Working industrial museums move exhibits and stage daily runs in their halls. They want an electric platform truck that drives a recorded route with nobody aboard, on level indoor floors, inside a cordon and under an attendant's eye. Staff must also be able to stand on it and drive it. Our museum workshop will build 20 a year for these sites.

Visitors should see the programme being changed and follow how it commands the truck, so the control works by pre-1940 principles. There is no computer, and nothing is laid in the floor. Small modern parts may be hidden where reliability needs them. Staff change the programme without tools. Any stop, any contact with a person or any loss of current must halt the truck, and only a person may restart it.

The sites have 40 V chargers that give 30 A. Battery ventilation follows EN 62485-3, braking ISO 6292 and finger gaps ISO 13854.

| Item | Target or limit |
|---|---|
| Payload | 1000 kg |
| Supply, traction power | 40 V, 1.5 kW |
| Platform | at least 1500 x 800 mm, at most 700 mm high |
| Length; width with wheels straight | 2500 mm; 1100 mm |
| Outer turning radius | 2.8 m |
| Driverless speed | at most 5 km/h |
| Hand-driven speed, laden | at least 5 km/h |
| Driverless stopping distance | at most 1 m |
| Service between charges | 4 h, moving half the time |
| Programme length | at least 3 min |
| Repeat of a 20 m route, same load | within 0.5 m |
| Contact stop, front and rear | at least 700 mm wide |
| Empty mass | at most 800 kg |
| Build cost | €30,000 |

**Design reasoning**

I start with the weights. With 1000 kg on the platform and a truck that I estimate at 920 kg, rolling resistance at 2% is 1920 x 9.81 x 0.02 = 377 N. The motor's power is given, so the open questions are where the battery goes, how the programme is kept, and how a driver and a programme can share one set of controls.

**Where the battery goes**

Twenty lead cells of 180 Ah give 40 V and weigh 20 x 11.8 = 236 kg. A box 580 long on the deck would cut the 1660 behind the console to 1080, under the 1500 asked. So the box hangs between the axles, under a deck at 615. The cells stand in a tray on rollers that comes out at either side.

Two channels of 100 x 50 x 6 carry everything. If each took half the payload and half the cells at mid-wheelbase, 6.1 kN x 1.125 m / 4 = 1.7 kN m, or about 55 MPa at the deck screw's hole there. Even tripled at the hole's edge, that is under the 235 of S235. Sections are sawn and drilled in jigs, then riveted; plates are laser-cut. At 20 trucks a year and €30,000 each, no press tool or die would pay for itself.

**What carries the route**

A cam drum read at 5 mm/s needs 900 mm of circumference for three minutes, so it is 286 across, and the room under the deck is about 110 deep. Punched tape fits, but needs feeding and rewinding. A gramophone disc lies flat, shows plainly what it is, and is changed in one move. On a 250 disc the needle travels from a radius of about 120 to 53. At four grooves per millimetre that is 268 turns, or 3.4 min at 78 rpm.

Six tones stand for forward, reverse, faster, left, right and full lock. A valve amplifier feeds six tuned relays, each with a hidden transistor; only their board is drawn. Silence means power off and brake on.

The player sits on rubber mounts under a round hatch. Battery gas must not reach its contacts, so it stands in a PVC well, vacuum-formed in one skin and sealed under the deck board. The gas leaves through twenty 40 mm holes in the rails, 251 cm² in all; twelve slots low in the box let air in.

**Twenty to one under the deck**

The motor gives 1500 W at 1450 rpm, or 9.9 N m. Wheels of 430 need about 72 rpm for 5.9 km/h. Chains would take two stages. A two-start worm on a 40-tooth wheel does it in one, at centres of 100, and leaves a free shaft end for the brake. It costs efficiency: 9.9 x 20 x 0.81 = 160 N m at the axle. That is 744 N at the tyres, about twice the rolling resistance.

The worm is turned, hardened and polished; its throated bronze rim is bought. Housing, trumpets and hubs are sand-cast. The 22 mm hexagon half shafts are sawn from heat-treated bar. At 400 N m each in a hard stop they see 400,000 / (0.188 x 22³) = 200 MPa.

The brake closes by spring and is released by a solenoid. On the worm shaft it needs a twentieth of the axle's torque. The spring's 228 N acts at 255 from the shoe pivot, and the drum's centre lies at 105. That gives 554 N on each lining and 31 N m at a friction of 0.35. At the axle it is at least 620 N m, 15% of the laden weight. A handle in the far rail releases the brake on a dead truck, and holds the stop chain open meanwhile.

**Two masters on one pair of wheels**

The driver steers with a tiller through a cross shaft and rods. The tiller stays linked to the wheels, so it swings by itself during driverless runs and can strike a hand. A clutch on the cross shaft must free it on "disc" while a catch holds it up, both watched by the stop chain. A worm gearmotor fixed to the same linkage would block steering by hand, so it needs a clutch. I put it on the axle beam. It drives a toothed sector on the far kingpin, and a solenoid pin locks the sector to the wheel only on "disc". It has to be a sector: the tyre starts 30 outside the kingpin, so a full gear of 219 radius would cut into it.

The gearmotor's 40 N m times 6 leaves 200 N m after losses. I estimate 130 N m for turning the laden wheels at a standstill. A torque limiter at 60 N m holds a blocked wheel's load to about 300 N m. On the 10 mm pin at 100 radius that is 3 kN, or 38 MPa in shear. Full lock takes 42° / 20°/s = 2.1 s, which the recorded route has to allow for.

The wheels run on taper rollers. With an evenly placed load and the truck's own weight shared equally, a rear tyre carries about 590 kg of its 900.

The speed drum also has two masters: a stepping solenoid turns it, and the hand lever moves with it. It switches coils only. On "disc" a resistor across the armature and a barred third step hold the truck to 1.25 m/s empty and 1.05 m/s laden, both calculated.

**What a stop has to reach**

Three buttons, three contact edges, the thermal cut-outs and the end-of-disc switch lie in one chain with a self-holding relay. Opening it cuts all drives, stops the disc and drops the brake. A welded relay contact would defeat the edges, so a second relay must lie in series with it, and a start must need both released. The key restarts the truck, and only at neutral. The near footplate is the driver's dead man's pedal; on "disc", a foot on it stops the truck.

Power cables of 25 mm² rise at the near side. Most control leads rise at the far side, with the screened pickup lead. The lower console front carries fuses and selector, and unplugs as the service cover.

**Order of building**

Frame first, then the axles on the bench. The differential's bearing cups are pressed into the loose trumpets, so no press force passes through the rollers. Axles, footplates and battery follow, then wheels, the deck with its player, and the console. The motor comes out rearward through a covered opening in the apron.

**The account**

- Payload: met by calculation for a load on the centre line, also right over the rear axle. That puts 500 + 230 = 730 kg on each rear tyre, of its 900, and about 640 kg on each rear spring. Four leaves would carry 600, so all the springs have five, for 600 x 5/4 = 750. The 110 left there allow a load only 110 x 570/1000 = 63 mm off that line, so the deck must be marked. Supply and power: met.
- Platform: met in size, 1660 x 900 at 615. The hatch lid stands 13 proud and its rivets reach 631. Flat loads need bearers, and a load over the hatch blocks the disc change. Both stay open until the museums answer.
- Length: met, 2256 over the contact edges. Width: met, 994 from hub cap to steering screw.
- Turning radius: met, 2.58 m at the end of the front contact edge and about 2.6 m at the tiller's grip.
- Driverless speed: 4.5 km/h by calculation, but a full battery and the motor's tolerance can use up the tenth left. It isn't shown until the governor is tested. By hand, laden: met, 5.9 km/h at rated torque.
- Stopping: 0.37 m of braking plus 0.3 s of delay gives 0.68 m laden. Met on paper; this and ISO 6292 are to be tested.
- Service: missed on paper with full loads. Two hours at up to 68 A and two standing at 4 A take about 144 Ah before steering, and 80% of the battery is 144. Steering at 5 A adds up to 10, so it needs cells of 154 / 0.8 = 193 Ah, and a test. The player's well hangs 5 above the present cells, so the larger ones must be broader, not taller, in a broader tray. Continuous driverless running would last 144 / 73, just under two hours.
- Programme length: met, 3.4 min. Changing it without tools: met, through a lift-off lid. Letting visitors follow its commands: missed, as steel hides the turning disc and the relays, which need windows.
- Route repeat: missed on paper. The turntable is governed, but nothing regulates or measures the truck's travel, so load, floor and charge shift the route. A lead battery sags by over 5% per charge, or 1 m in 20, so on "disc" a governor on the worm shaft must hold each speed just below what a low battery gives with a full load, and be tested. Starts and stops still vary with the load, so each load needs its own disc.
- Contact stop: met at the rear with 820 and at the front with 710. Edges as wide as the footplates would span only 420, so they run on past them, by 230 at the far side, where nobody may stand on them. Missed at the sides, which have none. Each needs one, but at full lock a front tyre swings about 97 outside the deck. How an edge can lie outside it has to be worked out; width and turning radius must then be checked. The present edges are only 20 deep, and the truck needs up to 0.68 m to stop, so it can run a person down. Deeper bumpers and a lower speed must be worked out.
- Mass: missed, at about 920 kg, or 937 with the larger cells. Do the museums accept that, or 920 and only 3.7 h of service?
- Ventilation: 251 cm² out against the 250 I work to, so no hole may be covered. At 28 cm² per ampere for 20 cells, that allows 8.9 A of gassing current; the museums must say whether their chargers stay below it. The larger cells need 250 x 193/180 = 268, so more holes and slots. Finger gaps: met at the tiller and its crank, 25, and at the speed lever's slot, where square to the sloping lever about 27 is left at the upper end and 26 at the lower. A slot 20 shorter at each end would leave about 9 and 13, and the drive presses there with up to 4 N m / 0.088 m = 45 N.
- Cost: not costed, so not shown; the parts list must be priced. Sawn and laser-cut parts, lead cells and the bought worm wheel serve it.

Steering by hand at a standstill takes up to an estimated 330 N laden, so the driver would have to steer on the move; an easier ratio must be found.

**A tiller that still swings by itself**

The model that follows doesn't have the tiller's clutch and catch, the side edges, the deeper bumpers, the second relay, the governor, the windows, the deck's marking or the easier steering ratio, and they hold up its release. Nor does it have the larger cells with their tray and vents, which await the museums' answer.

design.py (build123d, millimetres) builds the pieces and their assembly, and ends with product, the parts list, where each made piece names the folder of its shop programs. Part 1 of 5:

FILE: design.py
"""Dussaud's driverless platform truck: a 40 V works truck that is started, steered and stopped by a gramophone disc."""
import math

from build123d import *


X, Y, Z = Vector(1, 0, 0), Vector(0, 1, 0), Vector(0, 0, 1)
CUT, KEEP = Mode.SUBTRACT, Mode.INTERSECT
SIDES = (-1, 1)  # near, far
PITCH = {3: 0.5, 4: 0.7, 5: 0.8, 6: 1, 8: 1.25, 10: 1.5, 12: 1.75, 14: 2, 16: 2, 20: 2.5}
CLEAR = {3: 3.4, 4: 4.5, 6: 6.6, 8: 9, 10: 11, 12: 12.2, 14: 15}
SHEET, BEND_R = 3, 3
CUP_FIT, CONE_FIT = 0.04, 0.02  # interference of bearing rings: P7 in housings, m6 on shafts
BUSH_FIT = 0.08
FINE_PITCH, WELD_NUT_H, GASKET_T, GASKET_GAP = 1.5, 5, 0.5, 0.45
PIN_FIT = 0.04  # the ridges of a driven grooved pin are drawn as an even interference

# Frame and deck
DECK_L, HALF_W, DECK_Z, BAND = 1900, 450, 615, 40
FRAME_L, FRAME_Z, RAIL_Y = 1891, 512, 393
RAIL_H, RAIL_W, WEB = 100, 50, 6
RAIL_TIP = RAIL_Y + RAIL_W
CROSS_H, CROSS_W, BOARD_T = 75, 45, 25
CROSS_Z = FRAME_Z + CROSS_H / 2
CLEAT, RIVET_GAUGE, RIVET_ROWS, RIVET_HOLE = 60, 35, (-15, 15), 10.2
DECK_SCREW_X, CONSOLE_SCREW_X, DECK_SCREW_Y, BOARD_SCREW_Y = range(320, 1821, 500), (80, 180), 410, 120
LOOM_Y, LOOM_HOLE, RISER_X = 280, 50, 105
RISERS = [(RISER_X, y) for y in (-LOOM_Y, -190, LOOM_Y)]  # motor leads, battery and charging leads, control leads
VENT_D, VENT_X, VENT_Z = 40, range(580, 1077, 55), 567  # battery gas leaves through the rails, right under the deck: 250 cm2 to EN 62485-3
APRON_Z, GUARD_TOP_X, GUARD_FOOT_X = (215, 606), 1700, 1785
TOE_GUARD_Y, TOE_GUARD_Z, TOE_GUARD_T = (-405, -216), (238, 608), 5
CLIP_SCREWS = [(-228, z) for z in (427, 470)]
CLIP_EYE = (13, 4)
TOE_SCREWS = [(y, z) for y in (-310, -240) for z in (535, 590)]
LAMP_AT, SOCKET_AT = (-335, 492), (-362, 345)
GRIDS_AT, GRIDS_HOLES, GRIDS_STUDS = (275, 325), [(a * 130, b * 70) for a in SIDES for b in SIDES], [(140, 55, h) for h in (30, 65, 100)]
SHUNT_AT, SHUNT_STUDS = (-GRIDS_AT[0], GRIDS_AT[1]), [(-u, v, h) for u, v, h in GRIDS_STUDS[::2]]
MOTOR_GATE, MOTOR_COVER = (108, 450), (134, 470)  # half width and top: the motor comes out rearward through the apron
MOTOR_COVER_SCREWS = [(side * 122, z) for side in SIDES for z in (240, 335, 430)]
REAR_EDGE_AT, REAR_EDGE_L, RELEASE_AT = (0, 490), 820, (1290, 540)

# Wheels and springs
FRONT_X, REAR_X, AXLE_Z, WHEEL_Y = 265, 1390, 215, 400
TYRE_W, RIM_D, TYRE_BAND_D = 100, 270, 298
WHEEL_PCD, WHEEL_BOLTS, WHEEL_PILOT, CAP_PCD, CAP_SCREWS, FLANGE_SET_SCREW = 140, 5, 95, 82, 6, 65
SPRING_SEATS = [(x, side * y) for x, y in ((FRONT_X, 175), (REAR_X, 285)) for side in SIDES]
SPRING_HALF, SPRING_W, LEAF_T, LEAVES, SEAT_H = 230, 45, 6, 5, 40
EYE_Z, EYE_W, SHACKLE_L, SHACKLE_T, U_BOLT_X, U_BOLT_Y, CLAMP_T, SADDLE_T = 370, 50, 60, 6, 50, 34, 10, 15
EYE_PIN_D, EYE_BUSH_D, EYE_BUSH_L, SHACKLE_PLAY, GREASE_WAY, CENTRE_HOLE = 16, 20, 20, 0.5, 3, 10.5
EYE_JOURNAL_D, EYE_PIN_L = EYE_PIN_D - 0.06, EYE_W + SHACKLE_PLAY + SHACKLE_T
BEARER_W, BEARER_H, POST_W, HANGER_WALL, EYE_PLAY = 40, 50, 30, 5, 0.4
WEBS = [(0, 1), *((x - CROSS_W / 2, 1) for x in (FRONT_X + SPRING_HALF, REAR_X - SPRING_HALF, REAR_X + SPRING_HALF)), (FRAME_L, -1)]
BOARD_SCREWS = [(x + way * CROSS_W / 2, side * BOARD_SCREW_Y) for x, way in WEBS[1:] for side in SIDES]

# Battery
BOX_X, BOX_L, BOX_Z, BOX_H = 810, 580, 85, 425
BOX_IN = BOX_L / 2 - 2 * SHEET
BOX_BOLT_X, BOX_BOLT_Y = BOX_IN - RIVET_GAUGE, RAIL_Y + RAIL_W / 2
DOOR_SCREW_Y, DOOR_SCREW_H = 424, (50, 320)
CELL_L, CELL_W, CELL_H, POST_H, CELLS_A_ROW = 198, 65, 370, 355, 10
POST_X, LINK_W, COVER_H = (CELL_L - CELL_W) / 2, 24, 11
TRAY_X, TRAY_END, TRAY_Y, TRAY_H, TRAY_LIFT = CELL_L + 0.5 + SHEET, CELLS_A_ROW * CELL_W / 2 + 0.5, 385, 240, 9
TRAY_EYE, TRAY_HANDLE, TRAY_STOP_W, TRAY_STOP_T, TRAY_SCREW_X = (355, 205), (366, 140), 30, 20, 165
TRAY_STOP_Y, FLOOR_BAR_T = TRAY_Y + 0.25 + TRAY_STOP_W / 2, 12
TRAY_SCREWS, FLOOR_BAR_Y = [(a * TRAY_SCREW_X, b * TRAY_STOP_Y) for a in SIDES for b in SIDES], (-TRAY_STOP_Y, -130, 130, TRAY_STOP_Y)
ROLLER_D, ROLLER_STUD, ROLLER_SHANK, ROLLER_BAR_W, RUNNER_H, RUNNER_W = 32, 25, 12, 30, 40, 20  # track rollers KR32
ROLLER_Y, ROLLER_H = TRAY_Y - ROLLER_BAR_W / 2, SHEET + ROLLER_D / 2 - TRAY_LIFT
PLUG_AT = (-345, 340)
PLUG_NOSE, AIR_INLET, AIR_INLETS_Y = (30, 20), (20, 110), range(-330, 331, 60)
SHACKLE_WINDOW_W, SHACKLE_WINDOW_H, SHACKLE_WINDOW_R, SHACKLE_WINDOW_TOP = 120, 90, 10, EYE_Z + SHACKLE_L - BOX_Z

# Steering
KINGPIN_Y, KINGPIN_D, JOURNAL_D, SQUARE = 320, 25, 24.95, 17
BUSH_D, BUSH_L, BUSH_FLANGE, LUG_T = 32, 20, 2, 20
BEAM_W, BEAM_HALF, LUG_L = 60, 266, 95
ARM_T, ARM_W, PIN_LOW, PIN_HIGH, THRUST_T, KINGPIN_PLAY = 15, 34, -68, 140, 4, 0.3
TRACK_ARM, DRAG_ARM = (124, 38), (50, 210)  # the track arms point at the middle of the rear axle
CLUTCH_R, CLUTCH_STROKE, CLUTCH_H = 100, 12, 76
PEG_R, PEG_D, PEG_SLOT, SECTOR_HEEL = 60, 12, 51, 26  # the peg keeps the idle sector under the clutch pin, and off the tyre
TRACK_ROD, DRAG_LINK, DROP_ARM, DROP_Y, DROP_T = 2 * (KINGPIN_Y - TRACK_ARM[1]), 320, 215, -83, 20
ROD_END = {12: (32, 12, 22, 16, 54, 36, 6), 8: (24, 9, 16, 12, 42, 28, 4)}  # ISO 12240-4: head, its width, ball, its width, shank; rod's end, spacer
STEER_MODULE, SECTOR_TEETH, PINION_TEETH, SECTOR_HALF, SECTOR_T = 3, 144, 24, 48.75, 12
SERVO_Y = KINGPIN_Y - STEER_MODULE * (SECTOR_TEETH + PINION_TEETH) / 2
SERVO_SCREWS, SERVO_PLATE_T = [(a * 46, b * 35) for a in SIDES for b in SIDES], 8
SECTOR_Z = PIN_HIGH - SECTOR_T - 0.5
LOCK, OVER_LOCK, SECTOR_TOOLING = 42, 2, [(70, -45), (70, 45)]
SPINDLE_FLATS, SPINDLE_FLATS_L, SPINDLE_WASHER_AT, SPLIT_PIN_AT = 17, 31, 34.25, 55.5

# Tiller, steering shaft and footplates
STEERED = 38
SHAFT_X, SHAFT_Z, SHAFT_Y, SLEEVE_L = -34, 520, (-214, 494), 153.4
CRANK, CRANK_ANGLE, CRANK_Y, TILLER_ROD = 280, 110, 486, 736  # the crank passes deck and cheek by a finger gap of 25 to ISO 13854
HUB_FLATS, HUB_SLIT, FITTED_HOLE = 46, 2, 8.98  # for the shank of 9 of a fitted bolt DIN 609 M8
TILLER_X, TILLER_Y, TILLER_Z, TILLER_L, TILLER_STUD, TILLER_NOSE, PIVOT_HOLE = 125, 409.5, 1240, 455, 290, 40, 16.2
TILLER_COLLAR_L = HALF_W - SHEET - TILLER_Y - BUSH_L / 2 - BUSH_FLANGE
PAD_BOLTS = [(108, 1190), (55, 1245)]
STEP_Y, STEP_Z, STEP_W, STEP_TIP, STEP_LIFT = -85, 230, 205, -310, 15
EDGE_W, EDGE_H = 24, 20
EDGE_SCREWS_BACK, CARRIER_T, FRONT_EDGE_HALF = 20, 12, 355
FRONT_EDGES = {"Near": (STEP_W / 2 + 5 - STEP_Y - FRONT_EDGE_HALF, STEP_W / 2), "Far": (-STEP_W / 2, FRONT_EDGE_HALF - STEP_Y - STEP_W / 2 - 5)}  # from the middle of each footplate
BEAD_D, BEAD_INSET, BEAD_R, BEAD_END = 8, 7, 16, -85
HANGER_Y, BRACKET_Y, HANGER_T, HANGER_FRONT, HANGER_SCREW_Z = (STEP_Y - 115, STEP_Y + 115), (208, 315), 20, -70, (548, 586)
HINGE, REST, FOOT_Z, ROD_HOLE = (-10, 200), (-70, 184), 164, 20.3
PEDAL_TRAVEL, PEDAL_SWITCH = 8, (-40, 205.5)
PEDAL_WIRE, PEDAL_COIL_R, PEDAL_COIL_PITCH, PEDAL_COILS, PEDAL_LEGS, PEDAL_PRELOAD = 4.5, 15, 5, 8.5, (72, 90), 80  # 6.8 N m, twice the pedal's weight

# Rear axle
WORM_MODULE, WORM_STARTS, WHEEL_TEETH, WORM_CENTRES, CROWN_W, CROWN_D, BACKLASH = 4, 2, 40, 100, 30, 170, 0.3  # a pair to DIN 3976
WORM_LEAD, CROWN_R = WORM_STARTS * math.pi * WORM_MODULE, WORM_MODULE * WHEEL_TEETH / 2
WORM_D = 2 * (WORM_CENTRES - CROWN_R)
WORM_TIP, WORM_ROOT, WORM_HALF, GROOVE_FLOOR, WORM_SEAT = WORM_D + 2 * WORM_MODULE, WORM_D - 2.4 * WORM_MODULE, 30, 2.8, 25 + CONE_FIT
WORM_CUPS, CAGE_CUPS, SHIM_PACK, WORM_FLOAT = 100.25, 70, 1, 0.05  # the backs of the bearing cups; shim packs of 0.5 to 1.5 set their play
CAGE_ROOM = 5  # behind each cup the roller cage runs free: in a bore of 68 for 32009, of 45 for 30205
CASE_D, CASE_HALF, CASE_BORE, CASE_PCD, CASE_SCREWS = 230, 55, 194, 212, 8
BARREL_D, BARREL_HALF, BARREL_BORE, BARREL_PCD, TUNNEL_D, TUNNEL_HALF = 92, 106, 52, 72, 56, 76
CAGE_D, CROWN_PCD, HALF_SHAFT_AF, MOTOR_FACE, MOTOR_PCD = 96, 120, 22, 200, 165
KEY_W, KEY_L, KEY_H, KEY_FLOOR, KEYWAY_TO, KEY_Z = 8, 22, 7, 8, 15.3, 133  # DIN 6885 for a shaft of 24
DRUM_KEY_W, DRUM_KEY_L, DRUM_KEY_FLOOR, DRUM_KEYWAY_TO, DRUM_KEY_Z = 6, 20, 7.5, 13.8, -136  # DIN 6885 for a shaft of 22
DRUM_BORE, DRUM_HUB, DRUM_DRAW = 22, (-150, -122), 0.5
DRUM_SEAT = DRUM_BORE + CONE_FIT
SADDLE_FLATS = (-165.5, -64.5)

# Brake
DRUM_R, LINING_T, SHOE_T, SHOE_AT, SHOE_PIVOT = 80, 6, 25, -157.5, (30, -105)
CAM_V, CAM_W, CAM_T, CAM_ON, CAM_OFF, BRAKE_ROD_V, HORN_U = 120, 24, 8, 5, 25, 150, 30
TAPPET_OFFSET, TAPPET_L, TAPPET_PLAY = 10.4, 35, 2.2  # the play at the cam with the brake on; it is set again when the linings have worn by 1
SOLENOID_ARM, SOLENOID_U, SOLENOID_TOP, PLUNGER_H, BRAKE_PLATE_AT = 110, -108, 55, 33, -128
SOLENOID_SCREWS = [(SOLENOID_U + u, v) for u in (-22, 22) for v in (-20, 35)]
RELEASE_ARM, RELEASE_U, RELEASE_W, RELEASE_STROKE, RELEASE_LUG_T = 170, -168.7, -89.5, 60, 8  # about 80 N at the handle

# Console; places on its face are (to the right, up the slope)
CONSOLE_D, CONSOLE_Z, FACE_Z, LEAN = 240, 1280, 570, 16.5
CONSOLE_IN, WALL_X = HALF_W - SHEET, CONSOLE_D - SHEET
SEAM = [(-446.5, 505), (245, 505), (245, 395), (385, 325), (446.5, 325)]
WINDOW, LEVER_SLOT = ((-150, 215), (115, 490)), ((390, 410), (130, 375))  # the slot's ends pass the lever by a finger gap of 25 to ISO 13854
LEVER_STRIP, LEVER_STRIP_RIVETS = ((347, 363), (130, 310)), [(355, s) for s in (145, 295)]
FACE_SCREW_U, FRONT_SCREW_S, HOOD_SCREW_S, FACE_ANGLE_S = 430, (125, 245), (535, 655), (105, 675)
PANEL_POSTS, SPACER_L, PANEL_T = [(u, s) for u in (-165, 230) for s in (135, 370, 475)], 20, 8
HORN_AT, HEADLAMP_AT, METER_AT, KEY_AT, HANDLE_AT, BUTTON_AT = (-300, 390), (368, 440), (-265, 640), (35, 646), (-335, 522), (-130, 84)
RESISTORS_AT, FUSES_AT, SELECTOR_AT, MAIN_FUSE_AT = [(40, 412), (40, 376)], [(-20, 315), (-20, 258), (-20, 160)], (150, 250), (185, 168)
GRAB_AT, GRAB_L, GRAB_POSTS = (140, 88), 380, (-170, -60, 90, 170)
DRUM_X, DRUM_Z, LEVER_Y, LEVER_L, NOTCH = 165, 835, -400, 340, 12
DRUM_D, DRUM_Y, DRUM_SHAFT_Y, DRUM_PINS_Y, EARS_Y = 60, (-372, -212), (-410, -108), (LEVER_Y, -222, -116), (-382, -200)
TRACK_Y, TRACK_PITCH, TRACKS, SEGMENT_T, SEGMENT_HALF, SEGMENT_GAP_W = -300, 22, 6, 1.5, 64, 17
SEGMENT_GAPS = [(0, (-34, 34)), (1, (-22, 22)), (3, (-46, -3)), (3, (3, 46)), (4, (-46, 10)), (5, (-10, 46))]
SEGMENT_SCREWS = [(a * 53, b * 2 * TRACK_PITCH) for a in SIDES for b in SIDES]
FINGER_H, FINGER_BAR_T, FINGER_BAR_SCREWS, CONTROLLER_SCREW_H = 73, 30, (-65, 65), -25
FINGER_SEAT_W, FINGER_SEAT_DEPTH, FINGERS_AT = 14, 2, [(k - (TRACKS - 1) / 2) * TRACK_PITCH for k in range(TRACKS)]
ACTUATOR_SCREWS = [(a * 19, b * 19) for a in SIDES for b in SIDES]
CONTACTOR_PITCH = 85  # reverse, forward, second step, third step, main, armature shunt
CONTACTORS_AT, AMPLIFIER_AT, RELAYS_AT = [(-325 + CONTACTOR_PITCH * k, 705) for k in (*range(5), -1)], (255, 690), (70, 965)
RUN_RELAY_AT, CHARGING_FUSE_AT, FRONT_SOCKET_AT, FRONT_SOCKET_H = (300, 930), (72, 740), (-188, 204), 14
CURRENT_RELAY_AT, STEERING_CONTACTORS_AT, CUT_OUT_AT, SIDE_STOPS_AT = (240, 1010), (365, 925), (108, 790), [(side * 375, 1190) for side in SIDES]
CONTACTOR_H, STUD_L, CONTACTOR_STUDS, COIL_TAGS = 62, 14, (0, 21, 42), ((27, -28, 34), (0, -50, 34))  # studs: break, common, make
BUS_BARS = [(1, 0), (1, 2), (3, 2), (4, 1), (6, 1)]  # contactor and stud from which a bar runs to the next contactor
STRIP_AT, STRIP_H, STRIP_WAYS, STRIP_HOLES = (92, 850), 24, [175 - 14 * k for k in range(26)], [(-190, 0), (190, 0)]
RELAY_PLUGS = {"supply": (96, -62), "tone": (-102, 56), "steering": (-45, -73), "controller": (45, -73)}
PCB_L, PCB_W, PCB_T, PILLAR_L, HEADER_H = 230, 170, 1.6, 16, 11
PCB_HOLES = [(a * 108, b * 79) for a in (-1, 0, 1) for b in SIDES]

# Disc player under the round hatch
HATCH_X, HATCH_Y, HATCH_D, HATCH_HOLE, HATCH_RING_T = 700, -95, 300, 286, 10
WELL_U, WELL_V, WELL_DEPTH, WELL_WALL, WELL_DRAFT, WELL_CORNER, WELL_R, WELL_FLANGE = (-152, 310), (-178, 152), 107, 4.7, 3, 30, 6, 28
WELL_SCREWS = ([(u, v + side * 19) for u in range(-130, 291, 140) for v, side in zip(WELL_V, SIDES)]
               + [(u + side * 19, v) for u, side in zip(WELL_U, SIDES) for v in (-75, 45)])
GLANDS_AT, MOUNT_H = [(70, 25), (-60, 56), (105, 74)], 45  # motor, switch, pickup: across the end wall and over the floor
MOUNTS, PLAYER_SCREWS = [(u, b * 115) for u in (-110, 200) for b in SIDES], [(a * 35, b * 30) for a in SIDES for b in SIDES]
DISC_D, PLATTER_D, DRIVE_PIN_R, TONE_PIVOT, TONE_ARM, TONE_TAIL, TONE_W, TONE_T = 250, 226, 30, 190, 210, 60, 14, 2
TONE_SEAT, TONE_LIFT_Z, TONE_Z, TONE_FOOT, TONE_EARS, TONE_HUB_D, TONE_WEIGHT_L = 13, 33, 41, 3, 13.2, 22, 40
TONE_SPRING_X, FINGER_LIFT, TONE_END, TONE_NOW, TONE_REST = -22, (132, -1), 14, 28, 46
ARM_REST_X, ARM_REST_SEAT, ARM_REST_LIP = 170, 45.8, 48.4

# Turned outlines: (diameter, place along the axis, chamfer); a negative third number is the radius of a cast fillet
BUSH = [(25, -BUSH_L, 0.5), (BUSH_D + BUSH_FIT, -BUSH_L, 0.8), (BUSH_D + BUSH_FIT, 0), (44, 0), (44, BUSH_FLANGE), (25, BUSH_FLANGE, 0.5)]
SHAFT_BUSH = [(25.25 if d == KINGPIN_D else d, *rest) for d, *rest in BUSH]  # room for four bolted carriers in one line
WHEEL = [(WHEEL_PILOT, 10, 1), (174, 10), (226, -18), (242, -18, -5), (246, -50), (RIM_D, -50, 2), (RIM_D, 50, 2), (246, 50), (240, -4, -4), (227, -4, -5), (180, 24), (WHEEL_PILOT, 24, 1)]
HUB_OUTSIDE = [(94, -40, 1), (100, -4, 3), (170, -4, 1), (170, 10, 1), (WHEEL_PILOT - 0.1, 10), (WHEEL_PILOT - 0.1, 38, 1)]
FRONT_HUB = [(72 - CUP_FIT, -40, 1), *HUB_OUTSIDE, (52 - CUP_FIT, 38, 0.5), (52 - CUP_FIT, 18), (46, 18), (46, -5), (64, -8), (64, -11.75), (72 - CUP_FIT, -11.75)]  # seats of 30207 and 30205
REAR_HUB = [(75 - CUP_FIT, -40, 1), *HUB_OUTSIDE, (68 - CUP_FIT, 38, 0.5), (68 - CUP_FIT, 15), (62, 15), (62, -5), (68, -5), (68, -10), (75 - CUP_FIT, -10)]  # seats of 32009 and 32008
CAP_OUTSIDE = [(94, 38), (94, 56, 2), (62, 56), (62, 76, 4)]
HUB_CAP = [(42, 35), (51.9, 35, 0.5), (51.9, 38), *CAP_OUTSIDE, (0, 76), (0, 66), (42, 66)]
DRIVE_FLANGE = [(61, 35), (67.9, 35, 0.5), (67.9, 38), *CAP_OUTSIDE, (28, 76), (28, 72), (22, 72), (22, 49), (61, 49)]
KNUCKLE = [(0, -108), (88, -108), (88, -52), (45, -52, 1.5), (45, -30, 1), (35 + CONE_FIT, -30), (35 + CONE_FIT, -10), (24.96, 14), (24.96, 31, 0.5), (20, 31), (20, 63, 1.5), (0, 63)]
KINGPIN = [(0, PIN_LOW - 41), (16, PIN_LOW - 41, 1.5), (16, PIN_LOW - 13), (23, PIN_LOW - 13), (23, PIN_LOW), (JOURNAL_D, PIN_LOW, 0.4),
           (JOURNAL_D, PIN_HIGH, 0.4), (23, PIN_HIGH), (23, PIN_HIGH + 13), (16, PIN_HIGH + 13), (16, PIN_HIGH + 41, 1.5), (0, PIN_HIGH + 41)]
SECTOR_SLEEVE = [(25, -67.3, 0.5), (38, -67.3, 0.5), (38, 0), (BUSH_D + BUSH_FIT, 0), (BUSH_D + BUSH_FIT, SECTOR_T + 0.3, 0.8), (25, SECTOR_T + 0.3, 0.5)]
PINION = [(18, 0, 0.5), (STEER_MODULE * (PINION_TEETH + 2), 0), (STEER_MODULE * (PINION_TEETH + 2), 18), (36, 18), (36, 36, 1), (18, 36, 0.5)]
SHAFT_SLEEVE = [(25, 0, 0.5), (55, 0, 4), (55, SLEEVE_L, 4), (25, SLEEVE_L, 0.5)]
TILLER_PIVOT = [(0, -61), (16, -61, 1.5), (16, 0), (JOURNAL_D, 0, 0.5), (JOURNAL_D, 22.8), (44, 22.8), (44, 32, 3), (0, 32)]
TILLER_COLLAR = [(PIVOT_HOLE, 0, 0.3), (44, 0, 0.5), (44, TILLER_COLLAR_L, 0.5), (PIVOT_HOLE, TILLER_COLLAR_L, 0.3)]
TILLER_STUD_D, TILLER_STUD_L = 16, CRANK_Y + ARM_T / 2 + ROD_END[8][6] - TILLER_Y
STUD = [(0, -12), (TILLER_STUD_D + 0.04, -12, 0.8), (TILLER_STUD_D + 0.04, 12.5), (20, 12.5), (20, TILLER_STUD_L - 7), (13, TILLER_STUD_L), (0, TILLER_STUD_L)]
SPRING_PIN = [(0, -24), (12, -24, 1), (12, 0), (EYE_JOURNAL_D, 0, 0.3), (EYE_JOURNAL_D, EYE_PIN_L), (24, EYE_PIN_L), (24, EYE_PIN_L + 10, 1), (0, EYE_PIN_L + 10)]
TRUMPET = [(75 - CUP_FIT, 49, 0.5), (CASE_BORE - 0.1, 49, 1), (CASE_BORE - 0.1, CASE_HALF + GASKET_GAP), (CASE_D, CASE_HALF + GASKET_GAP), (CASE_D, 69, 1), (150, 69), (112, 84, -15),
           (100, 235), (70, 235, 1), (70, 158), (64, 158), (64, CAGE_CUPS + CAGE_ROOM), (68, CAGE_CUPS + CAGE_ROOM), (68, CAGE_CUPS + SHIM_PACK), (75 - CUP_FIT, CAGE_CUPS + SHIM_PACK)]
AXLE_TUBE = [(28, -240), (70.1, -240, 1.5), (70.1, -165), (88, -165), (88, -65), (55, -65, 2), (55, -30, 1), (45 + CONE_FIT, -30), (45 + CONE_FIT, -8), (40, 10), (40, 46, 1), (28, 46)]
WORM = [(0, DRUM_HUB[0] + DRUM_DRAW), (DRUM_SEAT, DRUM_HUB[0] + DRUM_DRAW, 0.5), (DRUM_SEAT, DRUM_HUB[1]), (WORM_SEAT, DRUM_HUB[1]), (WORM_SEAT, -84), (32, -84), (32, -76), (25, -72),
        (25, -WORM_HALF - 4), (WORM_TIP, -WORM_HALF), (WORM_TIP, WORM_HALF), (25, WORM_HALF + 4), (25, 72), (32, 76), (32, 84), (WORM_SEAT, 84), (WORM_SEAT, 120), (23.98, 120), (23.98, 146, 0.5), (0, 146)]
COVER_NOSE = -WORM_CUPS - SHIM_PACK - WORM_FLOAT
WORM_COVER = [(40, -118, 0.5), (BARREL_D - 2, -118, 0.5), (BARREL_D - 2, -BARREL_HALF - GASKET_GAP, 0.5), (51.96, -BARREL_HALF - GASKET_GAP), (51.96, COVER_NOSE, 0.5),
              (45, COVER_NOSE), (45, -WORM_CUPS - CAGE_ROOM), (40, -WORM_CUPS - CAGE_ROOM)]
LANTERN = [(45, WORM_CUPS), (51.96, WORM_CUPS, 0.5), (51.96, BARREL_HALF + GASKET_GAP), (90, BARREL_HALF + GASKET_GAP), (110, 116), (116, 186, 3), (200, 186, 1), (200, MOTOR_FACE, 1),
           (130, MOTOR_FACE, 0.5), (130, 196), (92, 196), (92, 120), (40, 120, 0.5), (40, WORM_CUPS + CAGE_ROOM), (45, WORM_CUPS + CAGE_ROOM)]  # IEC flange FT165
BRAKE_DRUM = [(144, -176), (2 * DRUM_R, -176, 1), (2 * DRUM_R, -138, 1), (44, -138, 2), (44, DRUM_HUB[1], 1), (DRUM_BORE, DRUM_HUB[1], 0.3), (DRUM_BORE, DRUM_HUB[0]), (144, DRUM_HUB[0], 2)]
BRAKE_CAM = [(0, -172), (32, -172), (32, -130.2), (JOURNAL_D, -130.2), (JOURNAL_D, -107.5, 0.4), (23, -107.5), (23, -94.5), (16, -94.5), (16, -66.5, 1.5), (0, -66.5)]
SHOE_POST = [(10.5, 0), (24, 0, 0.5), (24, 16.7), (15.94, 16.7), (15.94, 42.8, 0.5), (10.5, 42.8)]
SPRING_GUIDE = [(8.5, -36), (19, -36, 1), (19, 0), (30, 0), (30, 4, 0.5), (8.5, 4)]
DRUM_BUSH = [(12, -9, 0.3), (17.9, -9, 0.5), (17.9, 0), (40, 0), (40, 4, 0.5), (12, 4, 0.3)]
CONTROLLER_DRUM = [(12, -DRUM_Y[1], 0.5), (30, -DRUM_Y[1], 1), (30, 19 - DRUM_Y[1]), (DRUM_D, 19 - DRUM_Y[1], 1), (DRUM_D, -DRUM_Y[0], 1), (12, -DRUM_Y[0], 0.5)]
PANEL_SPACER = [(6.6, 0), (14, 0, 0.5), (14, SPACER_L, 0.5), (6.6, SPACER_L)]
LINK_SPACER = [(12.2, 0), (17, 0), (17, ROD_END[12][6], 0.5), (12.2, ROD_END[12][6])]
CRANK_SPACER = [(8.2, 0), (13, 0), (13, ROD_END[8][6], 0.5), (8.2, ROD_END[8][6])]
PLATTER = [(10, 0, 0.5), (30, 0, 0.5), (30, 12), (PLATTER_D, 12, 0.5), (PLATTER_D, 20, 0.5), (10, 20)]
TONE_POST = [(0, -12), (6, -12, 0.6), (6, 0), (14, 0), (14, TONE_SEAT), (7.95, TONE_SEAT), (7.95, 40, 0.5), (0, 40)]
TONE_HUB = [(8, TONE_SEAT, 0.3), (54, TONE_SEAT, 0.5), (54, 21, 0.5), (TONE_HUB_D, 21), (TONE_HUB_D, 37, 0.5), (8, 37)]
TONE_WEIGHT = [(0, 0), (28, 0, 1), (28, TONE_WEIGHT_L, 1), (0, TONE_WEIGHT_L)]
CLIP_GROOVE = (6, 37.2, 0.8)  # DIN 6799 size 6: diameter, place, width


def polar(r, angle):
    return r * math.cos(math.radians(angle)), r * math.sin(math.radians(angle))


def circle_of(pcd, count, z=0, first=0):
    return [(*polar(pcd / 2, first + 360 * k / count), z) for k in range(count)]


def chamfered(profile):
    """A turned outline as (radius, z), with its chamfers cut."""
    corners, points = [Vector(p[0] / 2, p[1]) for p in profile], []
    for k, (p, corner) in enumerate(zip(profile, corners)):
        beside = corners[k - 1], corners[(k + 1) % len(corners)]
        size = p[2] if len(p) > 2 else 0
        spots = [corner + (other - corner).normalized() * size for other in beside] if size > 0 else [corner]
        points += [(round(spot.X, 4), round(spot.Y, 4), *[-size] * (size < 0)) for spot in spots]
    return points


def outline(points, plane=Plane.XY):
    """A sketch through corners (x, y) or (x, y, radius)."""
    with BuildSketch(plane) as sketch:
        Polygon(*[p[:2] for p in points], align=None)
        for x, y, radius in (p for p in points if len(p) > 2):
            fillet(sketch.vertices().sort_by_distance((x, y, 0))[0], radius)
    return sketch.sketch


def rectangle(x, y, radius=None):
    return [(u, v, radius) if radius else (u, v) for u, v in ((x[0], y[0]), (x[1], y[0]), (x[1], y[1]), (x[0], y[1]))]


def about(half):
    return -half, half


def folded(path, thickness=SHEET, radius=BEND_R):
    """The section of a bent sheet whose metal lies to the left of path."""
    points = [Vector(*p) for p in path]
    ways = [(b - a).normalized() for a, b in zip(points, points[1:])]
    face, back = [], []
    for p, a, b in zip(points, [ways[0], *ways], [*ways, ways[-1]]):
        q, turn = p + Z.cross(a + b) * (thickness / (1 + a.dot(b))), a.cross(b).Z
        radii = [(), ()] if abs(turn) < 1e-9 else [(radius + thickness,), (radius,)][::1 if turn > 0 else -1]
        face.append((p.X, p.Y, *radii[0]))
        back.append((q.X, q.Y, *radii[1]))
    return face + back[::-1]


def plate(points, span, plane=Plane.XY, mode=Mode.ADD):
    extrude(outline(points, plane.offset(span[0])), span[1] - span[0], dir=plane.z_dir, mode=mode)


def block(x, y, z, radius=None, mode=Mode.ADD):
    plate(rectangle(x, y, radius), z, mode=mode)


def turned(profile, mode=Mode.ADD):
    revolve(outline(chamfered(profile), Plane.XZ), Axis.Z, mode=mode)


def boss(d, spots, way, length, mode=Mode.ADD):
    with Locations(*[Plane(spot, z_dir=way).location for spot in spots]):
        Cylinder(d / 2, length, align=(Align.CENTER, Align.CENTER, Align.MIN), mode=mode)


def disc(d, span, mode=Mode.ADD):
    boss(d, [(0, 0, span[0])], Z, span[1] - span[0], mode)


def drill(d, spots, way, depth):
    boss(d, spots, way, depth, CUT)


def blind(d, spots, way, depth):
    """Holes that end in the drill's point."""
    drill(d, spots, way, depth)
    with Locations(*[Plane(Vector(spot) + way * depth, z_dir=way).location for spot in spots]):
        Cone(d / 2, 0, 0.3 * d, align=(Align.CENTER, Align.CENTER, Align.MIN), mode=CUT)


def tap(m, spots, way, depth):
    """Blind threads, drilled three pitches deeper."""
    blind(round(m - PITCH[m] + 0.01, 1), spots, way, depth + 3 * PITCH[m])
    drill(m, spots, way, depth)


def ring_sector(r0, r1, angles, span, mode=Mode.ADD):
    revolve(outline(rectangle((r0, r1), span), Plane.XZ.rotated((0, 0, angles[0]))), Axis.Z, angles[1] - angles[0], mode=mode)


def channel(w, h, wall, span):
    plate([(-w / 2, 0), (w / 2, 0), (w / 2, h), (w / 2 - wall, h), (w / 2 - wall, wall), (wall - w / 2, wall), (wall - w / 2, h), (-w / 2, h)], span)


def angle_bar(w, h, wall, span):
    plate([(0, 0), (w, 0), (w, wall), (wall, wall), (wall, h), (0, h)], span)


def box_tube(w, h, wall, span):
    block(about(w / 2), about(h / 2), span, 1.5 * wall)
    block(about(w / 2 - wall), about(h / 2 - wall), span, wall / 2, CUT)


def hexagon(af, span, mode=Mode.ADD):
    plate([polar(af / math.sqrt(3), 60 * k) for k in range(6)], span, mode=mode)


def lever(hub, ends, width, thickness):
    """A flat lever about z = 0: a round hub, and a round-ended arm to each end."""
    with BuildSketch() as sketch:
        Circle(hub / 2)
        for x, y in ends:
            SlotCenterPoint((x / 2, y / 2), (x, y), width)
        fillet([v for v in sketch.vertices() if abs(math.hypot(v.X, v.Y) - hub / 2) < 1e-4 and abs(v.Y) > 1e-4], 8)
    extrude(sketch.sketch, thickness / 2, both=True)


def square_hole(angle=0):
    plate([polar((SQUARE + 0.05) / math.sqrt(2), angle + 45 + 90 * k) for k in range(4)], about(ARM_T), mode=CUT)


def flats(w, h, span):
    """Mills a shaft down to w by h."""
    extrude(outline(rectangle(about(60), about(60)), Plane.XY.offset(span[0])) - outline(rectangle(about(w / 2), about(h / 2)), Plane.XY.offset(span[0])),
            span[1] - span[0], dir=Z, mode=CUT)


def gear(module, teeth):
    """The face of a 20 degree involute gear, with a tooth on +x."""
    r, pressure = module * teeth / 2, math.radians(20)
    base, root, tip = r * math.cos(pressure), r - 1.25 * module, r + module
    involute = lambda a: math.tan(a) - a
    half = lambda q: math.degrees(math.pi / 2 / teeth - BACKLASH / 2 / r + involute(pressure) - involute(math.acos(min(1, base / q))))
    flank, edges = (max(root, base), r, tip), []
    for k in range(teeth):
        spot = lambda q, side, n=k: polar(q, 360 * n / teeth + side * half(q))
        edges += [Edge.make_three_point_arc(*[spot(q, side) for q in flank]) for side in SIDES]
        edges += [Edge.make_line(spot(root, side), spot(base, side)) for side in SIDES if base > root]
        edges += [Edge.make_line(spot(tip, -1), spot(tip, 1)), Edge.make_line(spot(root, 1), spot(root, -1, k + 1))]
    face = Face(Wire(edges))
    return face if face.normal_at().Z > 0 else -face


# ---- Frame, deck and battery box ----

def rail(side):
    """Along z from the front; the top flange lies toward -side x."""
    top = -side * RAIL_H / 2
    with BuildPart() as part:
        channel(RAIL_H, RAIL_W, WEB, (0, FRAME_L))
        drill(RIVET_HOLE, [(side * (RAIL_H - CROSS_H) / 2 + row, 0, x + way * (WEB + RIVET_GAUGE)) for x, way in WEBS for row in RIVET_ROWS], Y, WEB)
        for d, row in ((CLEAR[8], CONSOLE_SCREW_X), (6, DECK_SCREW_X)):
            drill(d, [(top, DECK_SCREW_Y - RAIL_Y, x) for x in row], X * side, WEB)
        drill(VENT_D, [(side * (FRAME_Z + RAIL_H / 2 - VENT_Z), 0, x) for x in VENT_X], Y, WEB)
        drill(CLEAR[10], [(-top, BOX_BOLT_Y - RAIL_Y, BOX_X + end * BOX_BOLT_X) for end in SIDES], X * -side, WEB)
    return part.part


def make_near_rail():
    return rail(-1)


def make_far_rail():
    x, row = RELEASE_AT[0], FRAME_Z + RAIL_H / 2 - RELEASE_AT[1]
    with BuildPart() as part:
        add(rail(1))
        drill(LEAD_HOLES["Release guide"], [(row, 0, x)], Y, WEB)
        drill(CLEAR[4], [(row, 0, x + u) for u, _ in FIXINGS["Release guide"]], Y, WEB)
    return part.part


def make_front_member():
    middle = FRAME_Z + RAIL_H / 2
    with BuildPart() as part:
        channel(RAIL_H, RAIL_W, WEB, about(RAIL_Y))
        drill(RIVET_HOLE, [(CROSS_Z - middle + row, 0, side * (RAIL_Y - RIVET_GAUGE)) for side in SIDES for row in RIVET_ROWS], Y, WEB)
        drill(CLEAR[10], [(z - middle, 0, y) for y in HANGER_Y + BRACKET_Y for z in HANGER_SCREW_Z], Y, WEB)
        drill(6, [(z - middle, 0, y) for y, z in TOE_SCREWS], Y, WEB)
    return part.part


def make_cross_member():
    with BuildPart() as part:
        channel(CROSS_H, CROSS_W, WEB, about(RAIL_Y))
        drill(RIVET_HOLE, [(row, 0, side * (RAIL_Y - RIVET_GAUGE)) for side in SIDES for row in RIVET_ROWS], Y, WEB)
        drill(LOOM_HOLE, [(0, 0, side * LOOM_Y) for side in SIDES], Y, WEB)
        drill(6, [(CROSS_H / 2, CROSS_W / 2, side * BOARD_SCREW_Y) for side in SIDES], -X, WEB)
    return part.part


def make_cleat():
    with BuildPart() as part:
        angle_bar(CLEAT, CLEAT, WEB, about(CLEAT / 2))
        drill(RIVET_HOLE, [(RIVET_GAUGE, 0, row) for row in RIVET_ROWS], Y, WEB)
        drill(RIVET_HOLE, [(0, RIVET_GAUGE, row) for row in RIVET_ROWS], X, WEB)
    return part.part


def make_spring_hanger():
    with BuildPart() as part:
        channel(EYE_W + 2 * HANGER_WALL, CROSS_W, HANGER_WALL, (-20, FRAME_Z - EYE_Z))
        drill(EYE_PIN_D, [(0, CROSS_W / 2, 0)], -X, EYE_W)
        drill(CLEAR[12], [(0, CROSS_W / 2, 0)], X, EYE_W)
    return part.part


def make_shackle_post():
    with BuildPart() as part:
        block(about(POST_W / 2), about(EYE_W / 2), (-20, FRAME_Z - EYE_Z - SHACKLE_L))
        drill(EYE_BUSH_D, [(0, -EYE_W / 2, 0)], Y, EYE_W)
    return part.part


def make_spring_bearer():  # ties hanger and post together, so that tractive effort doesn't twist the cross members
    with BuildPart() as part:
        box_tube(BEARER_H, BEARER_W, SHEET, (HANGER_WALL - CROSS_W / 2 - SPRING_HALF, SPRING_HALF - POST_W / 2))
    return part.part


def make_shackle():
    with BuildPart() as part:
        with BuildSketch():
            SlotCenterPoint((0, SHACKLE_L / 2), (0, SHACKLE_L), 36)
        extrude(amount=SHACKLE_T / 2, both=True)
        for d, y in ((EYE_PIN_D, 0), (CLEAR[12], SHACKLE_L)):
            drill(d, [(0, y, -SHACKLE_T / 2)], Z, SHACKLE_T)
    return part.part


def make_spring_pin():
    top, middle = SPRING_PIN[-1][1], (EYE_W + SHACKLE_PLAY) / 2
    with BuildPart() as part:
        turned(SPRING_PIN)
        flats(18, 60, (top - 7, top))
        tap(6, [(0, 0, top)], -Z, 7)
        blind(5, [(0, 0, top)], -Z, top - middle + 2)
        drill(GREASE_WAY, [(0, -EYE_PIN_D, middle)], Y, 2 * EYE_PIN_D)
    return part.part


def u_bolt_plate(thickness):
    block(about(U_BOLT_X + 17), about(U_BOLT_Y + 15), (0, thickness), 10)
    drill(CLEAR[10], [(a * U_BOLT_X, b * U_BOLT_Y, 0) for a in SIDES for b in SIDES], Z, thickness)


def make_clamp_plate():
    with BuildPart() as part:
        u_bolt_plate(CLAMP_T)
    return part.part


def make_spring_saddle():  # one over and one under the flats of each axle tube
    with BuildPart() as part:
        u_bolt_plate(SADDLE_T)
        disc(CENTRE_HOLE, (0, SADDLE_T), CUT)
    return part.part


def make_seat_block():  # widens the axle beam under each U-bolt
    with BuildPart() as part:
        block(about(BEAM_W / 4), about(SPRING_W / 2), about(SEAT_H))
    return part.part


def make_rear_apron():
    with BuildPart() as part:
        block(about(RAIL_TIP), APRON_Z, (0, SHEET))
        drill(RIVET_HOLE, [(side * (RAIL_Y - RIVET_GAUGE), CROSS_Z + row, 0) for side in SIDES for row in RIVET_ROWS], Z, SHEET)
        drill(CLEAR[6], [(y + u, z + v) for y, z in (GRIDS_AT, SHUNT_AT) for u, v in GRIDS_HOLES] + MOTOR_COVER_SCREWS, Z, SHEET)
        block(about(MOTOR_GATE[0]), (0, MOTOR_GATE[1]), (0, SHEET), 20, CUT)
        drill(5.3, [(REAR_EDGE_AT[0] + u, REAR_EDGE_AT[1]) for u, _ in FIXINGS["Rear edge carrier"]], Z, SHEET)
        drill(LEAD_BUSHES["Rear edge carrier"] + 1, [REAR_EDGE_AT], Z, SHEET)
    return part.part


def make_motor_cover():
    with BuildPart() as part:
        block(about(MOTOR_COVER[0]), (APRON_Z[0], MOTOR_COVER[1]), (0, SHEET), 8)
        drill(7, MOTOR_COVER_SCREWS, Z, SHEET)
    return part.part


def make_corner_guard():
    with BuildPart() as part:
        plate([(GUARD_FOOT_X, APRON_Z[0], 12), (FRAME_L + SHEET, APRON_Z[0]), (FRAME_L + SHEET, APRON_Z[1]), (GUARD_TOP_X, APRON_Z[1])], about(SHEET / 2))
    return part.part


def make_toe_guard():
    with BuildPart() as part:
        block(TOE_GUARD_Y, TOE_GUARD_Z, (0, TOE_GUARD_T), 8)
        drill(20, [(RIVET_GAUGE - RAIL_Y, CROSS_Z + row, 0) for row in RIVET_ROWS], Z, TOE_GUARD_T)
        drill(CLEAR[6], TOE_SCREWS + CLIP_SCREWS, Z, TOE_GUARD_T)
        fitting_holes({"Marker lamp": [LAMP_AT], "Charging socket": [SOCKET_AT]}, TOE_GUARD_T)
    return part.part


def make_deck_sheet():
    with BuildPart() as part:
        plate(folded([(HALF_W, -BAND), (HALF_W, 0), (-HALF_W, 0), (-HALF_W, -BAND)]), (0, FRAME_L), Plane.YZ)
        plate(folded([(DECK_L, -BAND), (DECK_L, 0), (FRAME_L, 0)]), about(HALF_W - 3 * SHEET), Plane.XZ)
        drill(HATCH_HOLE, [(HATCH_X, HATCH_Y)], -Z, SHEET)
        drill(LOOM_HOLE, RISERS, -Z, SHEET)
        drill(10, [(x, side * DECK_SCREW_Y) for x in CONSOLE_SCREW_X for side in SIDES], -Z, SHEET)
        drill(7.5, [(x, side * DECK_SCREW_Y) for x in DECK_SCREW_X for side in SIDES] + BOARD_SCREWS, -Z, SHEET)
    return part.part


BOARD_X, BOARD_Y, BOARD_RISER = (RAIL_W + 2, FRAME_L - 1), about(RAIL_Y - 1), LOOM_HOLE + 14


def make_deck_board():
    with BuildPart() as part:
        block(BOARD_X, BOARD_Y, (0, BOARD_T))
        drill(HATCH_HOLE, [(HATCH_X, HATCH_Y)], Z, BOARD_T)
        drill(BOARD_RISER, RISERS, Z, BOARD_T)
        drill(12, BOARD_SCREWS, Z, BOARD_T)
        drill(3, [(HATCH_X - v, HATCH_Y + u) for u, v in WELL_SCREWS], Z, BOARD_T)
    return part.part


def make_battery_box():
    half = BOX_IN + SHEET
    with BuildPart() as part:
        plate(folded([(-half, BOX_H), (-half, 0), (half, 0), (half, BOX_H)]), about(RAIL_TIP), Plane.XZ)
        drill(CLEAR[6], [(-half, side * DOOR_SCREW_Y, h) for side in SIDES for h in DOOR_SCREW_H], X, 2 * half)
        drill(CLEAR[8], TRAY_SCREWS, Z, SHEET)
        plate(rectangle(*([middle + w for w in about(size / 2 + 0.5)] for middle, size in zip(PLUG_AT, PLUG_NOSE)), 2), (-half, -BOX_IN), Plane.YZ, CUT)
        drill(CLEAR[4], [(-half, PLUG_AT[0] + u, PLUG_AT[1] + v) for u, v in FIXINGS["Battery plug"]], X, SHEET)
        for y in AIR_INLETS_Y:
            plate(rectangle([y + w for w in about(AIR_INLET[0] / 2)], (40, 40 + AIR_INLET[1]), 6), (BOX_IN, half), Plane.YZ, CUT)
        for _, y in SPRING_SEATS[:2]:  # the front shackles swing back into these windows as their springs flatten
            window = rectangle([y + w for w in about(SHACKLE_WINDOW_W / 2)], (SHACKLE_WINDOW_TOP - SHACKLE_WINDOW_H, SHACKLE_WINDOW_TOP), SHACKLE_WINDOW_R)
            plate(window, (-half, -BOX_IN), Plane.YZ, CUT)
    return part.part


def make_floor_bar():
    with BuildPart() as part:
        block(about(20), about(FLOOR_BAR_T / 2), about(BOX_IN - BEND_R))
        drill(8, [(0, -FLOOR_BAR_T / 2, x) for x in about(TRAY_SCREW_X)], Y, FLOOR_BAR_T)
    return part.part


def make_door_pad():
    with BuildPart() as part:
        block(about(15), about(WEB / 2), about(20))
        drill(6, [(0, -WEB / 2, 0)], Y, WEB)
    return part.part


def make_battery_door():
    half = BOX_L / 2 + 0.2
    with BuildPart() as part:
        plate(folded([(half, -BAND), (half, 0), (-half, 0), (-half, -BAND)]), (0, BOX_H))
        drill(7, [(-half, DOOR_SCREW_Y - HALF_W, h) for h in DOOR_SCREW_H], X, 2 * half)
    return part.part


def make_box_hanger():
    with BuildPart() as part:
        angle_bar(CLEAT, CLEAT, WEB, about(20))
        drill(CLEAR[10], [(RIVET_GAUGE, 0, 0)], Y, WEB)
    return part.part

def make_cell_tray():  # its rollers stand 6 below it, so it rolls out at either side on to a stillage as high as the runners, and is lifted by the four eyes
    with BuildPart() as part:
        plate(folded([(-TRAY_X, TRAY_H), (-TRAY_X, 0), (TRAY_X, 0), (TRAY_X, TRAY_H)]), about(TRAY_Y), Plane.XZ)
        drill(30, [(-TRAY_X, side * TRAY_EYE[0], TRAY_EYE[1]) for side in SIDES], X, 2 * TRAY_X)
        with Locations(*[(0, side * ROLLER_Y, ROLLER_H) for side in SIDES]):
            Box(2 * TRAY_X, ROLLER_BAR_W, 2 * ROLLER_H, mode=CUT)
    return part.part


def make_roller_bar():  # each end is reamed for a stud's shank, and tapped behind it
    with BuildPart() as part:
        block(about(ROLLER_BAR_W / 2), about(ROLLER_H), about(TRAY_X))
        for end in SIDES:
            blind(12 - FINE_PITCH, [(0, 0, end * TRAY_X)], Z * -end, ROLLER_STUD + 7)
            drill(12, [(0, 0, end * TRAY_X)], Z * -end, ROLLER_STUD + 2)
    return part.part


def make_tray_end():
    half = TRAY_X - SHEET
    with BuildPart() as part:
        plate([(-half, SHEET, 2 * BEND_R), (half, SHEET, 2 * BEND_R), (half, TRAY_H), (-half, TRAY_H)], about(SHEET / 2))
    return part.part


def make_tray_handle():
    with BuildPart() as part:
        turned(rectangle((16, 20), about(TRAY_X - SHEET)))
    return part.part


def make_tray_runner():
    with BuildPart() as part:
        channel(RUNNER_H, RUNNER_W, SHEET, about(RAIL_TIP))
    return part.part


def make_tray_stop():
    with BuildPart() as part:
        block(about(TRAY_STOP_W / 2), about(TRAY_STOP_T / 2), about(TRAY_SCREW_X + 20))
        drill(CLEAR[8], [(0, -TRAY_STOP_T / 2, x) for x in about(TRAY_SCREW_X)], Y, TRAY_STOP_T)
    return part.part


def copper_link(centres, width):
    with BuildPart() as part:
        with BuildSketch():
            SlotCenterToCenter(centres, width)
        extrude(amount=SHEET)
        drill(CLEAR[8], [(side * centres / 2, 0) for side in SIDES], Z, SHEET)
    return part.part


def make_cell_link():
    return copper_link(CELL_W, LINK_W)


# ---- Wheels and front axle ----

def plain(profile):
    with BuildPart() as part:
        turned(profile)
    return part.part


def make_wheel():
    with BuildPart() as part:
        turned(WHEEL)
        drill(CLEAR[14], circle_of(WHEEL_PCD, WHEEL_BOLTS, 10), Z, 14)
    return part.part


def hub(profile):
    with BuildPart() as part:
        turned(profile)
        drill(14, circle_of(WHEEL_PCD, WHEEL_BOLTS, -4), Z, 14)
        tap(6, circle_of(CAP_PCD, CAP_SCREWS, 38), -Z, 14)
    return part.part


def make_front_hub():
    return hub(FRONT_HUB)


def make_rear_hub():
    return hub(REAR_HUB)


def make_hub_cap():
    with BuildPart() as part:
        turned(HUB_CAP)
        drill(CLEAR[6], circle_of(CAP_PCD, CAP_SCREWS, 38), Z, 18)
    return part.part


def make_drive_flange():
    with BuildPart() as part:
        turned(DRIVE_FLANGE)
        hexagon(HALF_SHAFT_AF + 0.1, (49, 72), CUT)
        drill(CLEAR[6], circle_of(CAP_PCD, CAP_SCREWS, 38), Z, 18)
        drill(6, [(0, 0, FLANGE_SET_SCREW)], Y, 31)
    return part.part


def make_axle_beam():
    with BuildPart() as part:
        box_tube(2 * SEAT_H, BEAM_W, WEB, about(BEAM_HALF))
        drill(CENTRE_HOLE, [(SEAT_H, 0, y) for _, y in SPRING_SEATS[:2]], -X, WEB)
    return part.part


def make_beam_end_plate():
    with BuildPart() as part:
        block(about(SEAT_H - 4), about(BEAM_W / 2 - 4), (0, SHEET), 5)
    return part.part


STOP_SCREW_R = (ARM_W / 2 + 8) / math.cos(math.radians(LOCK + OVER_LOCK) + math.atan2(TRACK_ARM[1], TRACK_ARM[0]))


def make_kingpin_lug():
    with BuildPart() as part:
        plate([(-26, -27, 25), (LUG_L, -20, 4), (LUG_L, 20, 4), (-26, 27, 25)], (0, LUG_T))
        disc(BUSH_D, (0, LUG_T), CUT)
        drill(10, [(STOP_SCREW_R, 0)], Z, LUG_T)
        drill(6, [(0, 0, LUG_T / 2)], Y, 30)
    return part.part


def make_bush():
    return plain(BUSH)


def make_kingpin_bush():
    with BuildPart() as part:
        turned(BUSH)
        drill(GREASE_WAY, [(0, 0, -LUG_T / 2)], -Y, BUSH_D)
    return part.part


def make_shaft_bush():
    return plain(SHAFT_BUSH)


KNUCKLE_W, KNUCKLE_H = 60, 2 * (SEAT_H - BUSH_FLANGE - THRUST_T)


def make_knuckle():
    with BuildPart() as part:
        turned(KNUCKLE)
        flats(KNUCKLE_W, KNUCKLE_H, (-108, -52))
        flats(SPINDLE_FLATS, 30, (KNUCKLE[-1][1] - SPINDLE_FLATS_L, KNUCKLE[-1][1]))
        drill(4, [(-10, 0, SPLIT_PIN_AT)], X, 20)
        drill(KINGPIN_D, [(0, -SEAT_H, KINGPIN_Y - WHEEL_Y)], Y, 2 * SEAT_H)
        drill(10, [(-SEAT_H, 0, KINGPIN_Y - WHEEL_Y)], X, 2 * SEAT_H)
    return part.part


def make_spindle_washer():  # the spindle's flats hold it, so that a creeping cone cannot turn the nut
    with BuildPart() as part:
        disc(37, (0, SHEET))
        with BuildSketch():
            Circle(10.15)
            Rectangle(SPINDLE_FLATS + 0.2, 30, mode=KEEP)
        extrude(amount=SHEET, mode=CUT)
    return part.part


def make_kingpin():
    with BuildPart() as part:
        turned(KINGPIN)
        flats(SQUARE, SQUARE, (PIN_LOW - 13, PIN_LOW))
        flats(SQUARE, SQUARE, (PIN_HIGH, PIN_HIGH + 13))
        drill(10, [(-KINGPIN_D, 0, 0)], X, 2 * KINGPIN_D)
    return part.part


def kingpin_arm(end, hole):
    with BuildPart() as part:
        lever(48, [end], ARM_W, ARM_T)
        square_hole()
        drill(hole, [(*end, -ARM_T / 2)], Z, ARM_T)
    return part.part


def make_track_arm():
    return kingpin_arm(TRACK_ARM, 12)


def make_drag_arm():
    return kingpin_arm(DRAG_ARM, 12)


def make_clutch_arm():
    with BuildPart() as part:
        add(kingpin_arm((0, -CLUTCH_R), 16))
        drill(PEG_D, [(0, -PEG_R, -ARM_T / 2)], Z, ARM_T)
    return part.part


def link_rod(centres, m, d):
    start = ROD_END[m][5]
    with BuildPart() as part:
        disc(d, (start, centres - start))
        tap(m, [(0, 0, start)], Z, 2 * m + 2)
        tap(m, [(0, 0, centres - start)], -Z, 2 * m + 2)
    return part.part


def make_track_rod():
    return link_rod(TRACK_ROD, 12, 20)


def make_drag_link():
    return link_rod(DRAG_LINK, 12, 20)


def make_tiller_rod():
    return link_rod(TILLER_ROD, 8, 14)


def sector(face):
    apex = SECTOR_HEEL / math.sin(math.radians(SECTOR_HALF) - math.asin(SECTOR_HEEL / 200))
    with BuildPart() as part:
        extrude(face, SECTOR_T)
        plate([(-apex, 0, SECTOR_HEEL), polar(200, -SECTOR_HALF), polar(400, -SECTOR_HALF), polar(400, SECTOR_HALF), polar(200, SECTOR_HALF)], (0, SECTOR_T), mode=KEEP)
        ring_sector(PEG_R - PEG_D / 2 - 1, PEG_R + PEG_D / 2 + 1, about(PEG_SLOT), (0, SECTOR_T), CUT)
        disc(BUSH_D, (0, SECTOR_T), CUT)
        drill(10, [(CLUTCH_R, 0)], Z, SECTOR_T)
        drill(CLEAR[6], SECTOR_TOOLING, Z, SECTOR_T)
        drill(60, [polar(155, side * 25) for side in SIDES], Z, SECTOR_T)
    return part.part


def make_steering_sector():
    return sector(gear(STEER_MODULE, SECTOR_TEETH))


def make_sector_sleeve():
    return plain(SECTOR_SLEEVE)


def make_steering_pinion():
    with BuildPart() as part:
        turned(PINION)
        extrude(gear(STEER_MODULE, PINION_TEETH), 36, mode=KEEP)
        drill(6, [(-18, 0, 27)], X, 36)
    return part.part


def make_servo_plate():
    with BuildPart() as part:
        block(about(60), about(50), (0, SERVO_PLATE_T), 8)
        drill(CLEAR[8], SERVO_SCREWS, Z, SERVO_PLATE_T)
    return part.part


# ---- Tiller, steering shaft and footplates ----

def shaft_carrier(foot):
    """A plate that is screwed to the front member and carries the steering shaft."""
    plate([(0, FRAME_Z - 10), (0, 606), (-30, 606, 10), (HANGER_FRONT, 560, 20), *foot], about(HANGER_T / 2))
    drill(BUSH_D, [(SHAFT_X, SHAFT_Z, -HANGER_T / 2)], Z, HANGER_T)
    tap(10, [(0, z, 0) for z in HANGER_SCREW_Z], -X, 22)


def make_footplate_hanger():
    face = -HANGER_T / 2
    with BuildPart() as part:
        shaft_carrier([(HANGER_FRONT, 216), (-90, 204, 8), (-90, FOOT_Z, 8), (12, FOOT_Z, 8), (12, 220, 8), (-24, 240, 20), (-24, 480, 20)])
        drill(ROD_HOLE, [(*HINGE, face), (*REST, face)], Z, HANGER_T)
        for x, z in (HINGE, REST):
            drill(8, [(x, FOOT_Z, 0)], Y, z - FOOT_Z)
        drill(4, [(PEDAL_SWITCH[0] + u, PEDAL_SWITCH[1], face) for u in SWITCH_HOLES], Z, HANGER_T)
    return part.part


def make_shaft_bracket():
    with BuildPart() as part:
        shaft_carrier([(HANGER_FRONT, SHAFT_Z - 30, 25), (-12, SHAFT_Z - 30, 10)])
    return part.part


SLEEVE_Y = (HANGER_Y[1] + BRACKET_Y[0]) / 2


def make_steering_shaft():
    across = Vector(*polar(1, CRANK_ANGLE + 90))
    with BuildPart() as part:
        disc(JOURNAL_D, (-SHAFT_Y[1], -SHAFT_Y[0]))
        drill(8, [(0, -15, -SLEEVE_Y)], Y, 30)
        drill(FITTED_HOLE, [(0, -15, -DROP_Y)], Y, 30)
        drill(FITTED_HOLE, [across * -15 - Z * CRANK_Y], across, 30)
    return part.part


def make_shaft_sleeve():
    with BuildPart() as part:
        turned(SHAFT_SLEEVE)
        drill(8, [(0, -30, SLEEVE_L / 2)], Y, 60)
    return part.part


def shaft_arm(length, width, thickness, m, slit):
    """A fitted bolt carries the torque, and draws the slit hub tight on the shaft."""
    with BuildPart() as part:
        lever(50, [(length, 0)], width, thickness)
        disc(KINGPIN_D, about(thickness), CUT)
        for side in SIDES:
            block(about(12), sorted((side * HUB_FLATS / 2, side * 30)), about(thickness), mode=CUT)
        if slit:
            block((-30, 0), about(HUB_SLIT / 2), about(thickness), mode=CUT)
        drill(FITTED_HOLE, [(0, -30, 0)], Y, 60)
        drill(m, [(length, 0, -thickness / 2)], Z, thickness)
    return part.part


def make_drop_arm(slit=True):
    return shaft_arm(DROP_ARM, 32, DROP_T, 12, slit)


def make_tiller_crank(slit=True):
    return shaft_arm(CRANK, 26, ARM_T, 8, slit)


def make_tiller_boss():
    with BuildPart() as part:
        plate([(-27, -30, 24), (TILLER_NOSE, -18), (TILLER_NOSE, 18), (-27, 30, 24)], about(BUSH_L / 2))
        disc(BUSH_D, about(BUSH_L), CUT)
    return part.part


def make_tiller():
    with BuildPart() as part:
        disc(25, (TILLER_NOSE, TILLER_L))
        drill(TILLER_STUD_D, [(-15, 0, TILLER_STUD)], X, 30)
    return part.part


def make_tiller_stud():
    with BuildPart() as part:
        turned(STUD)
        tap(8, [(0, 0, STUD[-1][1])], -Z, 20)
    return part.part


def make_tiller_pivot():
    with BuildPart() as part:
        turned(TILLER_PIVOT)
        flats(36, 60, (25, 32))
    return part.part
